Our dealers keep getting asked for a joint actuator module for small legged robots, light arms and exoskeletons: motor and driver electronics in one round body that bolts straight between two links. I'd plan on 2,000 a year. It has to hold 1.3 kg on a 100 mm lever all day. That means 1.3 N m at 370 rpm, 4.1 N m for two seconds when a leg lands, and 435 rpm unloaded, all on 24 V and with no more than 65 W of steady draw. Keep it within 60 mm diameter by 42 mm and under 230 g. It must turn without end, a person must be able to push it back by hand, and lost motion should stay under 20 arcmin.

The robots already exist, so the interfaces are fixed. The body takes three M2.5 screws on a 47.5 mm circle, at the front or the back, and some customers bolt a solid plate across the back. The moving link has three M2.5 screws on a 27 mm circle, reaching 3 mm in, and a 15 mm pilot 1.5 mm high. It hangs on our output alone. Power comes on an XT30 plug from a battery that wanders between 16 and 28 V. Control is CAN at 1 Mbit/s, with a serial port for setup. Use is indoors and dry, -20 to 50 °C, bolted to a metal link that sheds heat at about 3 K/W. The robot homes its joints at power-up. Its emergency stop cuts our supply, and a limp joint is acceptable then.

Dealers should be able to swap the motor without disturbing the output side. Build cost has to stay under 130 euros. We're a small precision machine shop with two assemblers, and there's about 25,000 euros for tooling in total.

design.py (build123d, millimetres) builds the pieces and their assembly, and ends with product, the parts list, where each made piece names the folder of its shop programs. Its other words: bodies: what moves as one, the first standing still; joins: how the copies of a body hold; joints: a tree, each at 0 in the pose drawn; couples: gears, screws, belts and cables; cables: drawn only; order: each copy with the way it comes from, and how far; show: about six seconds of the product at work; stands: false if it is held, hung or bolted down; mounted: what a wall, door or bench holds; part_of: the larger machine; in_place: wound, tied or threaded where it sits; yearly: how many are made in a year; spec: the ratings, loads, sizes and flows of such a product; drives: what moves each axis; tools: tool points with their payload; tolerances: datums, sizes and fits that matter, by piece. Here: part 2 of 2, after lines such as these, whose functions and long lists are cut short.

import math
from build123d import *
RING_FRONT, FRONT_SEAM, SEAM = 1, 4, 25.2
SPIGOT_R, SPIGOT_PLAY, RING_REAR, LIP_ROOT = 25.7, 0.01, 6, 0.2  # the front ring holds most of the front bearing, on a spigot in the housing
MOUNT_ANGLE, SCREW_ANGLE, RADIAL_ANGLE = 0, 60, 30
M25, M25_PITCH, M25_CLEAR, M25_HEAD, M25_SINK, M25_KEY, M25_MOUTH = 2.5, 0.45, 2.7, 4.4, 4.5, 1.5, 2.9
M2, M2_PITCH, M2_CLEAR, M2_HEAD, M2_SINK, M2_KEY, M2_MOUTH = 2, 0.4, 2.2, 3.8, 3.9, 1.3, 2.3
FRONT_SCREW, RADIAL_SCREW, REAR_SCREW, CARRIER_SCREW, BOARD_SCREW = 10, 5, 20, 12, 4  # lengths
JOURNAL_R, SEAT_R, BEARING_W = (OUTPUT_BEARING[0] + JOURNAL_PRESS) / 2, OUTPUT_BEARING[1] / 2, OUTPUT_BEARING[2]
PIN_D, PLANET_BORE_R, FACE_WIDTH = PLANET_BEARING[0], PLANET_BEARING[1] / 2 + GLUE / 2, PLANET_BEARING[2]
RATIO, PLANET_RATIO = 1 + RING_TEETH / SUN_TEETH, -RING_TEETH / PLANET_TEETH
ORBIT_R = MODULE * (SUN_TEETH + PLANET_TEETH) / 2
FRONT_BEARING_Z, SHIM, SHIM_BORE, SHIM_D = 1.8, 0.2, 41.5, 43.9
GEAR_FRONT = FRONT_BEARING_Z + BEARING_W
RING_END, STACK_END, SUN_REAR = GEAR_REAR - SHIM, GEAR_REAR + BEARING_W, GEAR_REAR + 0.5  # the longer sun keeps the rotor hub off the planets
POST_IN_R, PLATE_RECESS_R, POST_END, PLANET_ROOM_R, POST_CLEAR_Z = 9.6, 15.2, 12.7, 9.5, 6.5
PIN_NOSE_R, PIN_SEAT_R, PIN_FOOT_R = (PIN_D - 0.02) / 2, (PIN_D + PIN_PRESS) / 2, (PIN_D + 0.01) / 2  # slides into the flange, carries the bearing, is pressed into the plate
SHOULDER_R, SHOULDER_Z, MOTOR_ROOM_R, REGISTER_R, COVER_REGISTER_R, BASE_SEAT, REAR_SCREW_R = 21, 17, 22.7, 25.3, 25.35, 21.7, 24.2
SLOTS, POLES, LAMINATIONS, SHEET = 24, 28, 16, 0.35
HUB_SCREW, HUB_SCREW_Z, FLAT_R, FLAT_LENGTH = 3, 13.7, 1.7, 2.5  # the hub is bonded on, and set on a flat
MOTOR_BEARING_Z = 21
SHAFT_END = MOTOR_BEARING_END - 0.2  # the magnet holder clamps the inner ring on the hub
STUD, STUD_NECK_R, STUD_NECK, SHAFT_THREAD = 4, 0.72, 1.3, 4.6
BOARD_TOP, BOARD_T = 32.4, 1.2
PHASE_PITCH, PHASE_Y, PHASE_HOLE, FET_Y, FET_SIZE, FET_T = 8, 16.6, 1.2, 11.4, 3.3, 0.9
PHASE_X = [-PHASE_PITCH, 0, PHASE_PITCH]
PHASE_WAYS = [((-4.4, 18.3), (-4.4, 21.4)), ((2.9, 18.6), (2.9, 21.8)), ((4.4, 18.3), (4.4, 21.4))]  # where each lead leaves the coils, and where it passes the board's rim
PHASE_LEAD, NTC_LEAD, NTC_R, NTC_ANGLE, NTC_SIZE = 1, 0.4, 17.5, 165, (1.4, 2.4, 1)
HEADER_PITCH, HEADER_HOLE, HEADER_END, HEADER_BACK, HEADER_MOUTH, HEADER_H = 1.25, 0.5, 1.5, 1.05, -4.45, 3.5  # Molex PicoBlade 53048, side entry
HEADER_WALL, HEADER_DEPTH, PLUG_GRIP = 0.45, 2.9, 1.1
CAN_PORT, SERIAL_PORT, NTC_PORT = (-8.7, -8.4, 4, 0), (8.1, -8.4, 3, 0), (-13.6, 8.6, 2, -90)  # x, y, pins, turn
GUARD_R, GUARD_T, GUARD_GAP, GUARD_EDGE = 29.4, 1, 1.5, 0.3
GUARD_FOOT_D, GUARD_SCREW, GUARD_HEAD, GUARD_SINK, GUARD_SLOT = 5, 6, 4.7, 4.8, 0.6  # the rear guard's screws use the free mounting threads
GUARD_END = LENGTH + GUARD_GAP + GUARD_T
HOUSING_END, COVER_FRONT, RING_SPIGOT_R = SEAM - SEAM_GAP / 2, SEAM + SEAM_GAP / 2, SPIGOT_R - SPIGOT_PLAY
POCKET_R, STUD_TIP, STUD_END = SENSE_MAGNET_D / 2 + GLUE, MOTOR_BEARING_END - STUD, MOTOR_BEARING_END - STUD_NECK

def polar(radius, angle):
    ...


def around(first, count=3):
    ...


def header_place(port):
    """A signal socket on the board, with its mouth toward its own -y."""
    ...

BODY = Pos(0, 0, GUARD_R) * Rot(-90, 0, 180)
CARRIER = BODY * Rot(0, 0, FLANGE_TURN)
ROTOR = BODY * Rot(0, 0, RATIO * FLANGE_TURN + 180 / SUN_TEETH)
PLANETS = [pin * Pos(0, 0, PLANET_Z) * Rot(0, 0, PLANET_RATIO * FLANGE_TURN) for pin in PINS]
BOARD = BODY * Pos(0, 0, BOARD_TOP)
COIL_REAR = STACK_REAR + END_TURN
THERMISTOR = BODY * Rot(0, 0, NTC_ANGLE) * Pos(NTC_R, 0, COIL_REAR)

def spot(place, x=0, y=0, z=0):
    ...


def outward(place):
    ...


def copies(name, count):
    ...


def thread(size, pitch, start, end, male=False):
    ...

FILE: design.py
def sunk_screw(name, size, pitch, length, sink):
    return {"bought": name, "material": "stainless steel 304", "finish": "stainless steel",
            "threads": [thread(size, pitch, (0, 0, (size - sink) / 2), (0, 0, -length), True)]}


def bearing(name, grams):
    return {"bought": name, "material": "bearing steel 100Cr6", "finish": "steel", "grams": grams}


def put(names, way=None, travel=15):
    return {"put": [names] if isinstance(names, str) else names, **({"from": way, "travel": travel} if way else {})}


def rings(name, number):
    return [f"{name} bearing inner ring-{number}", f"{name} bearing outer ring-{number}"]


def phase_lead(colour, x, start, rim):
    """From the coils past the board's rim, and in a loop down into its solder hole."""
    hole = (x, PHASE_Y)
    run = math.dist(rim, hole)
    crown = spot(BODY, (rim[0] + x) / 2, (rim[1] + PHASE_Y) / 2, BOARD_TOP + run / 2)
    across = [round((b - a) / run, 4) for a, b in zip(spot(BODY, *rim), spot(BODY, *hole))]
    return {"d": PHASE_LEAD, "finish": colour, "through": [["housing", spot(BODY, *start, COIL_REAR), REAR], ["housing", spot(BODY, *rim, BOARD_TOP), REAR],
                                                          ["housing", crown, across], ["housing", spot(BODY, *hole, BOARD_TOP), FRONT]]}


def thermistor_lead(side):
    """From the winding out under the board, and round its rim into the plug."""
    plug, x, y, bend = BOARD * header_place(NTC_PORT), side * HEADER_PITCH / 2, HEADER_MOUTH - PLUG_GRIP, 2
    inward = outward(plug * Rot(0, 0, 90))
    return {"d": NTC_LEAD, "finish": "white rubber", "through": [
        ["housing", spot(THERMISTOR, 0, x, NTC_SIZE[2]), REAR], ["housing", spot(plug, x, y, HEADER_H / 2 - 2 * bend), [-v for v in inward]],
        ["housing", spot(plug, x, y - bend, HEADER_H / 2 - bend), REAR], ["housing", spot(plug, x, y, HEADER_H / 2), inward]]}


FRONT, REAR, BLACK = [0, -1, 0], [0, 1, 0], "black anodised aluminium"
SIGNAL_SOCKETS = ["CAN socket-1", "Serial socket-1", "Thermistor socket-1"]
GREASE = "0.5 g of synthetic EP gear grease, NLGI 2, -40 to 150 C, on the teeth of ring gear and planets and in the pilot bearing's bore"
PASTE = "a film of thermal paste on the spigot"
LEVER = 100  # the rated payload hangs this far out on the robot's next link

product = {
    "name": "Robot joint actuator module, 10:1 planetary, 24 V",
    "yearly": 2000,
    "part_of": "legged robot",
    "stands": False,
    "mounted": ["Front ring-1"],
    "pieces": {
        "Main housing": {"folder": "main_housing", "material": "aluminium 6061-T6", "finish": BLACK},
        "Front ring": {"folder": "front_ring", "material": "aluminium 7075-T6", "finish": BLACK},  # its front face is laser-marked with the hot-surface sign
        "Rear cover": {"folder": "rear_cover", "material": "aluminium 6061-T6", "finish": BLACK},
        "Output flange": {"folder": "output_flange", "material": "aluminium 7075-T6", "finish": BLACK},
        "Carrier plate": {"folder": "carrier_plate", "material": "aluminium 7075-T6", "finish": "aluminium"},
        "Ring gear": {"folder": "ring_gear", "material": "alloy steel 42CrMo4", "finish": "steel"},
        "Planet pin": {"folder": "planet_pin", "material": "alloy steel 42CrMo4", "finish": "steel"},
        "Planet gear": {"folder": "planet_gear", "material": "case-hardening steel 16MnCr5", "finish": "steel"},
        "Sun shaft": {"folder": "sun_shaft", "material": "case-hardening steel 16MnCr5", "finish": "steel",
                      "threads": [thread(M2, M2_PITCH, (0, 0, SHAFT_END), (0, 0, SHAFT_END - SHAFT_THREAD))]},
        "Rotor hub": {"folder": "rotor_hub", "material": "aluminium 7075-T6", "finish": "aluminium"},
        "Rotor yoke": {"folder": "rotor_yoke", "material": "mild steel S235", "finish": "zinc steel"},
        "Magnet holder": {"folder": "magnet_holder", "material": "brass C360", "finish": "brass",  # screwed in at 0.06 N m, with thread lock
                          "threads": [thread(M2, M2_PITCH, (0, 0, STUD_END), (0, 0, STUD_TIP), True)]},
        "Motor base": {"folder": "motor_base", "material": "aluminium 6061-T6", "finish": BLACK},
        "Stator lamination": {"folder": "stator_lamination", "material": "electrical steel M270-35A", "finish": "steel"},
        "Driver board": {"folder": "driver_board", "material": "FR4", "finish": "black plastic"},
        "Side guard": {"folder": "side_guard", "material": "nylon PA12", "finish": "black plastic"},
        "Rear guard": {"folder": "rear_guard", "material": "nylon PA12", "finish": "black plastic"},  # left off when the body is bolted at the back
        "Thermal pad": {"folder": "thermal_pad", "material": "silicone", "finish": "light blue rubber"},  # a soft, ceramic-filled grade of 3 W/mK, squeezed 20%
        # Fused on the bonded stack before it is wound; the wound stator is tested at 500 V against the core.
        "Stator insulation": {"bought": "epoxy resin powder for slot insulation, class H, 0.15 thick", "material": "epoxy resin", "finish": "green plastic", "grams": 0.6},
        "Stator winding": {"bought": "enamelled copper wire 0.315 mm, motor winding of 24 coils x 30 turns, 24 V", "material": "copper", "finish": "copper", "grams": 9.4},
        "Rotor magnet": {"bought": "NdFeB N45SH arc magnet 3.8 x 6.2 x 1, nickel plated", "finish": "nickel", "grams": 0.17},  # north and south inward by turns
        "Encoder magnet": {"bought": "NdFeB N35SH disc magnet 6 x 2.5, diametric, 150 C", "finish": "nickel", "grams": 0.53},
        # The wider clearance leaves room for the press fit, and for the aluminium journals that grow in the inner rings as the joint warms.
        "Output bearing inner ring": bearing("thin-section ball bearing 6707ZZ 35 x 44 x 5, C3 clearance", 5.5),
        "Output bearing outer ring": bearing("thin-section ball bearing 6707ZZ 35 x 44 x 5, C3 clearance", 9.5),
        "Rotor bearing inner ring": bearing("miniature ball bearing MR84ZZ 4 x 8 x 3", 0.2),
        "Rotor bearing outer ring": bearing("miniature ball bearing MR84ZZ 4 x 8 x 3", 0.4),
        "Planet bearing inner ring": bearing("flanged miniature ball bearing F623ZZ 3 x 10 x 4", 0.4),
        "Planet bearing outer ring": bearing("flanged miniature ball bearing F623ZZ 3 x 10 x 4", 1.3),
        # Picked from steps of 0.02 after gauging the two output bearings as pressed on, the ring gear and the carrier's span.
        # It leaves the output an end play of 0.03 to 0.05 at 20 C, which closes when the joint is hot.
        "Bearing shim": {"bought": f"shim washer {SHIM_BORE} x {SHIM_D} x {SHIM}", "material": "spring steel", "finish": "steel"},
        "Front screw": sunk_screw(f"countersunk socket screw M2.5 x {FRONT_SCREW}, small head, A2, thread lock", M25, M25_PITCH, FRONT_SCREW, M25_SINK),  # A2-70, 0.45 N m, evenly in three rounds
        "Ring gear screw": sunk_screw(f"countersunk socket screw M2.5 x {RADIAL_SCREW}, small head, A2, thread lock", M25, M25_PITCH, RADIAL_SCREW, M25_SINK),
        "Cover screw": sunk_screw(f"countersunk socket screw M2 x {REAR_SCREW}, A2, thread lock", M2, M2_PITCH, REAR_SCREW, M2_SINK),
        "Carrier screw": {"bought": f"ISO4762 M2x{CARRIER_SCREW}", "finish": "stainless steel"},  # with thread lock
        "Guard screw": {**sunk_screw(f"slotted countersunk screw M2.5 x {GUARD_SCREW}, nylon", M25, M25_PITCH, GUARD_SCREW, GUARD_SINK),
                        "material": "nylon PA66", "finish": "black plastic", "grams": 0.04},
        "Hub screw": {"bought": f"ISO4026 M2x{HUB_SCREW}"},  # with thread lock
        "Board screw": {"bought": f"ISO4762 M2x{BOARD_SCREW}"},  # with thread lock
        "Thermistor": {"bought": "NTC thermistor 10 k, B 3950", "finish": "black plastic", "grams": 0.02},
        "Encoder chip": {"bought": "magnetic encoder chip AS5047D, 14 bit", "finish": "black plastic", "grams": 0.06},
        "MOSFET": {"bought": "MOSFET CSD18543Q3A 60 V", "finish": "black plastic", "grams": 0.03},
        "Power socket": {"bought": "power connector XT30PW-M, 15 A", "finish": "yellow plastic", "grams": 1.1},
        "CAN socket": {"bought": "connector PicoBlade 53048-0410, 4 pins", "finish": "white plastic", "grams": 0.1},
        "Serial socket": {"bought": "connector PicoBlade 53048-0310, 3 pins", "finish": "white plastic", "grams": 0.1},
        "Thermistor socket": {"bought": "connector PicoBlade 53048-0210, 2 pins", "finish": "white plastic", "grams": 0.08},
        "Thermistor plug": {"bought": "connector plug PicoBlade 51021-0200, 2 pins, keyed", "finish": "white plastic", "grams": 0.04},
    },
    "bodies": {
        "housing": ["Main housing-1"],
        "carrier": ["Output flange-1", "Carrier plate-1", "Rotor bearing outer ring-1", *copies("Carrier screw", 3), *copies("Planet pin", 3),
                    *copies("Output bearing inner ring", 2), *copies("Planet bearing inner ring", 3)],
        "rotor": ["Sun shaft-1", "Rotor hub-1", "Hub screw-1", "Rotor yoke-1", "Magnet holder-1", "Encoder magnet-1",
                  *copies("Rotor magnet", POLES), *copies("Rotor bearing inner ring", 2)],
        **{f"planet {k}": [f"Planet gear-{k}", f"Planet bearing outer ring-{k}"] for k in (1, 2, 3)},
    },
    "joins": [
        *[[name, "Carrier plate-1", "press"] for name in copies("Planet pin", 3)],
        *[[f"Planet bearing inner ring-{k}", f"Planet pin-{k}", "press"] for k in (1, 2, 3)],
        *[[f"Planet bearing outer ring-{k}", f"Planet gear-{k}", "glue"] for k in (1, 2, 3)],
        # Both output bearings are pressed on with retaining compound, which holds them when the journals shrink in the cold.
        ["Output bearing inner ring-1", "Output flange-1", "press"],
        ["Output bearing inner ring-2", "Carrier plate-1", "press"],
        ["Rotor bearing outer ring-1", "Output flange-1", "glue"],
        ["Rotor bearing outer ring-2", "Motor base-1", "glue"],
        ["Sun shaft-1", "Rotor hub-1", "glue"],  # retaining compound
        ["Rotor yoke-1", "Rotor hub-1", "glue"],
        *[[name, "Rotor yoke-1", "glue"] for name in copies("Rotor magnet", POLES)],
        ["Encoder magnet-1", "Magnet holder-1", "glue"],
        *[[f"Stator lamination-{k}", f"Stator lamination-{k + 1}", "glue"] for k in range(1, LAMINATIONS)],
        [f"Stator lamination-{LAMINATIONS}", "Motor base-1", "glue"],  # the whole stack is bonded on the sleeve
        *[["Stator insulation-1", f"Stator lamination-{k}", "glue"] for k in (1, LAMINATIONS)],
        ["Stator winding-1", "Stator insulation-1", "glue"],  # varnish
        ["Thermistor-1", "Stator winding-1", "glue"],
        *[[name, "Driver board-1", "solder"] for name in ["Encoder chip-1", "Power socket-1", *SIGNAL_SOCKETS, *copies("MOSFET", 6)]],
        ["Thermistor plug-1", "Thermistor socket-1", "press"],  # friction lock
        ["Thermal pad-1", "Rear cover-1", "glue"],  # by its adhesive face
        ["Side guard-1", "Main housing-1", "glue"],  # silicone, laid on the housing
    ],
    "joints": [
        {"name": "output", "type": "hinge", "on": "housing", "moves": "carrier", "at": spot(BODY, z=GEAR_FRONT), "axis": REAR},
        {"name": "rotor", "type": "hinge", "on": "housing", "moves": "rotor", "at": spot(BODY, z=MOTOR_BEARING_Z), "axis": REAR},
        *[{"name": f"planet {k + 1}", "type": "hinge", "on": "carrier", "moves": f"planet {k + 1}", "at": spot(place, z=FACE_WIDTH / 2), "axis": REAR}
          for k, place in enumerate(PLANETS)],
    ],
    "couples": [
        *[{"follows": f"planet {k}", "drive": "output", "ratio": PLANET_RATIO, "between": [f"Planet gear-{k}", "Ring gear-1"]} for k in (1, 2, 3)],
        {"follows": "rotor", "drive": "output", "ratio": RATIO, "between": ["Sun shaft-1", "Planet gear-1"]},
    ],
    "drives": [{"joint": "output", "by": ["Stator winding-1", "Rotor yoke-1"], "rated": 1.3, "peak": 4.1, "speed": 370 * 6, "brake": False}],
    "tools": [{"on": "Output flange-1", "at": spot(CARRIER, LEVER), "payload_kg": 1.3}],
    # 24 V (16 to 28 V) from the robot's fused battery through the power socket, with a 600 W surge diode and 50 V ceramic capacitors: MOSFET bridge and gate driver.
    # The bridge gives 2.9 A rated and 9.0 A peak r.m.s., which is 12.7 A at the crest or at stall; above 30 V on the bus it lets the motor coast.
    # 3.3 V, 0.15 A from the board's step-down converter: controller, encoder chip, CAN transceiver, lamps and thermistor divider.
    # Motor: three leads of 22 AWG PTFE wire, soldered at the board's rim. Thermistor: two leads and a keyed plug, to a converter input of the controller.
    # The encoder sits on the board. There is no brake, and the robot's stop button cuts the 24 V outside the unit.
    "cables": [
        *[phase_lead(colour, x, *way) for colour, x, way in zip(("red rubber", "yellow rubber", "blue rubber"), PHASE_X, PHASE_WAYS)],
        *[thermistor_lead(side) for side in (-1, 1)],
    ],
    "order": [
        *[{"group": f"planet {k}", "steps": [put(f"Planet gear-{k}"), put(rings("Planet", k), FRONT)]} for k in (1, 2, 3)],
        {"group": "flange", "steps": [put("Output flange-1"), put(rings("Output", 1), REAR), put(rings("Rotor", 1), FRONT)]},
        {"group": "planet set", "steps": [
            put("Carrier plate-1"), put(copies("Planet pin", 3), FRONT), put(rings("Output", 2), FRONT), *[put(f"@planet {k}", FRONT) for k in (1, 2, 3)]]},
        {"group": "stator", "steps": [
            put(f"Stator lamination-{LAMINATIONS}"), *[put(f"Stator lamination-{k}", FRONT) for k in range(LAMINATIONS - 1, 0, -1)],
            {"put": ["Stator insulation-1"], "in_place": "poured"}, {"put": ["Stator winding-1"], "in_place": "wound"}, put("Thermistor-1", REAR)]},
        {"group": "rotor", "steps": [
            put("Rotor hub-1"), put("Rotor yoke-1", REAR), put(copies("Rotor magnet", POLES), REAR), put("Sun shaft-1", FRONT, 20),
            put("Hub screw-1", outward(ROTOR), 8)]},
        {"group": "motor", "steps": [
            put("Motor base-1"), put(rings("Rotor", 2), FRONT), put("@stator", FRONT), put("@rotor", FRONT), put("Magnet holder-1", REAR), put("Encoder magnet-1", REAR)]},
        {"group": "driver", "steps": [
            put("Driver board-1"), put("Encoder chip-1", FRONT), put(copies("MOSFET", 6), REAR), put(["Power socket-1", *SIGNAL_SOCKETS], REAR)]},
        {"group": "cover", "steps": [put("Rear cover-1"), put("Thermal pad-1", FRONT)]},
        put("Main housing-1"), put("@planet set", FRONT, 20), put("Bearing shim-1", FRONT),
        *[put(f"Ring gear screw-{k + 1}", outward(BODY * Rot(0, 0, a)), 8) for k, a in enumerate(around(RADIAL_ANGLE))],
        {**put("Ring gear-1", FRONT), "apply": GREASE},  # its keyways slide over the tips of the three screws
        put("@flange", FRONT), put(copies("Carrier screw", 3), REAR),
        {**put("Front ring-1", FRONT), "apply": PASTE}, put(copies("Front screw", 3), FRONT),
        {**put("@motor", REAR, 25), "apply": PASTE},  # the flange is turned until the sun meshes
        put("@driver", REAR), put(copies("Board screw", 4), REAR),  # then the motor leads are laid over the rim and soldered from above, one by one
        put("Thermistor plug-1", outward(BOARD * header_place(NTC_PORT) * Rot(0, 0, -90)), 5),
        put("@cover", REAR), put(copies("Cover screw", 3), REAR, 20),
        put("Side guard-1", REAR, 40), put("Rear guard-1", REAR), put(copies("Guard screw", 3), REAR),
    ],
    "tolerances": {
        "Main housing": {"features": [{"at": [SEAT_R, 0, STACK_END - BEARING_W / 2], "size": "H7"}, {"at": [SPIGOT_R, 0, RING_REAR - 1], "size": "H7"},
                                      {"at": [REGISTER_R, 0, BASE_SEAT + 1], "size": "H7", "position": 0.02}]},
        "Front ring": {"features": [{"at": [SEAT_R, 0, FRONT_SEAM], "size": "H7"}, {"at": [RING_SPIGOT_R, 0, RING_REAR - 1], "size": "h7"}]},
        "Planet pin": {"features": [{"at": [PIN_FOOT_R, 0, POST_END + 1], "size": [0, 0.006]}]},
        "Carrier plate": {"features": [{"at": [*polar(ORBIT_R, a), POST_END + 1], "size": "H7", "position": 0.02} for a in around(0)]},
        "Output flange": {"features": [{"at": [*polar(ORBIT_R, a), GEAR_FRONT - 1], "size": "H7", "position": 0.02} for a in around(0)]},
    },
    "show": [{"move": {"output": 90}, "seconds": 1.2}, {"move": {"output": -90}, "seconds": 1.6}, {"move": {"output": 360}, "seconds": 3.2}],
    "spec": {"use": "indoor robot", "size": [2 * GUARD_R, GUARD_END, 2 * GUARD_R], "grams": 220, "volts": 24, "watts": 65, "celsius": [-20, 50], "rpm": 4350,
             "mates": [["Front ring-1", "PCD 47.5"], ["Output flange-1", "PCD 27"]],
             "loads": [{"joint": "output", "newton_metres": 4.1}]},
}
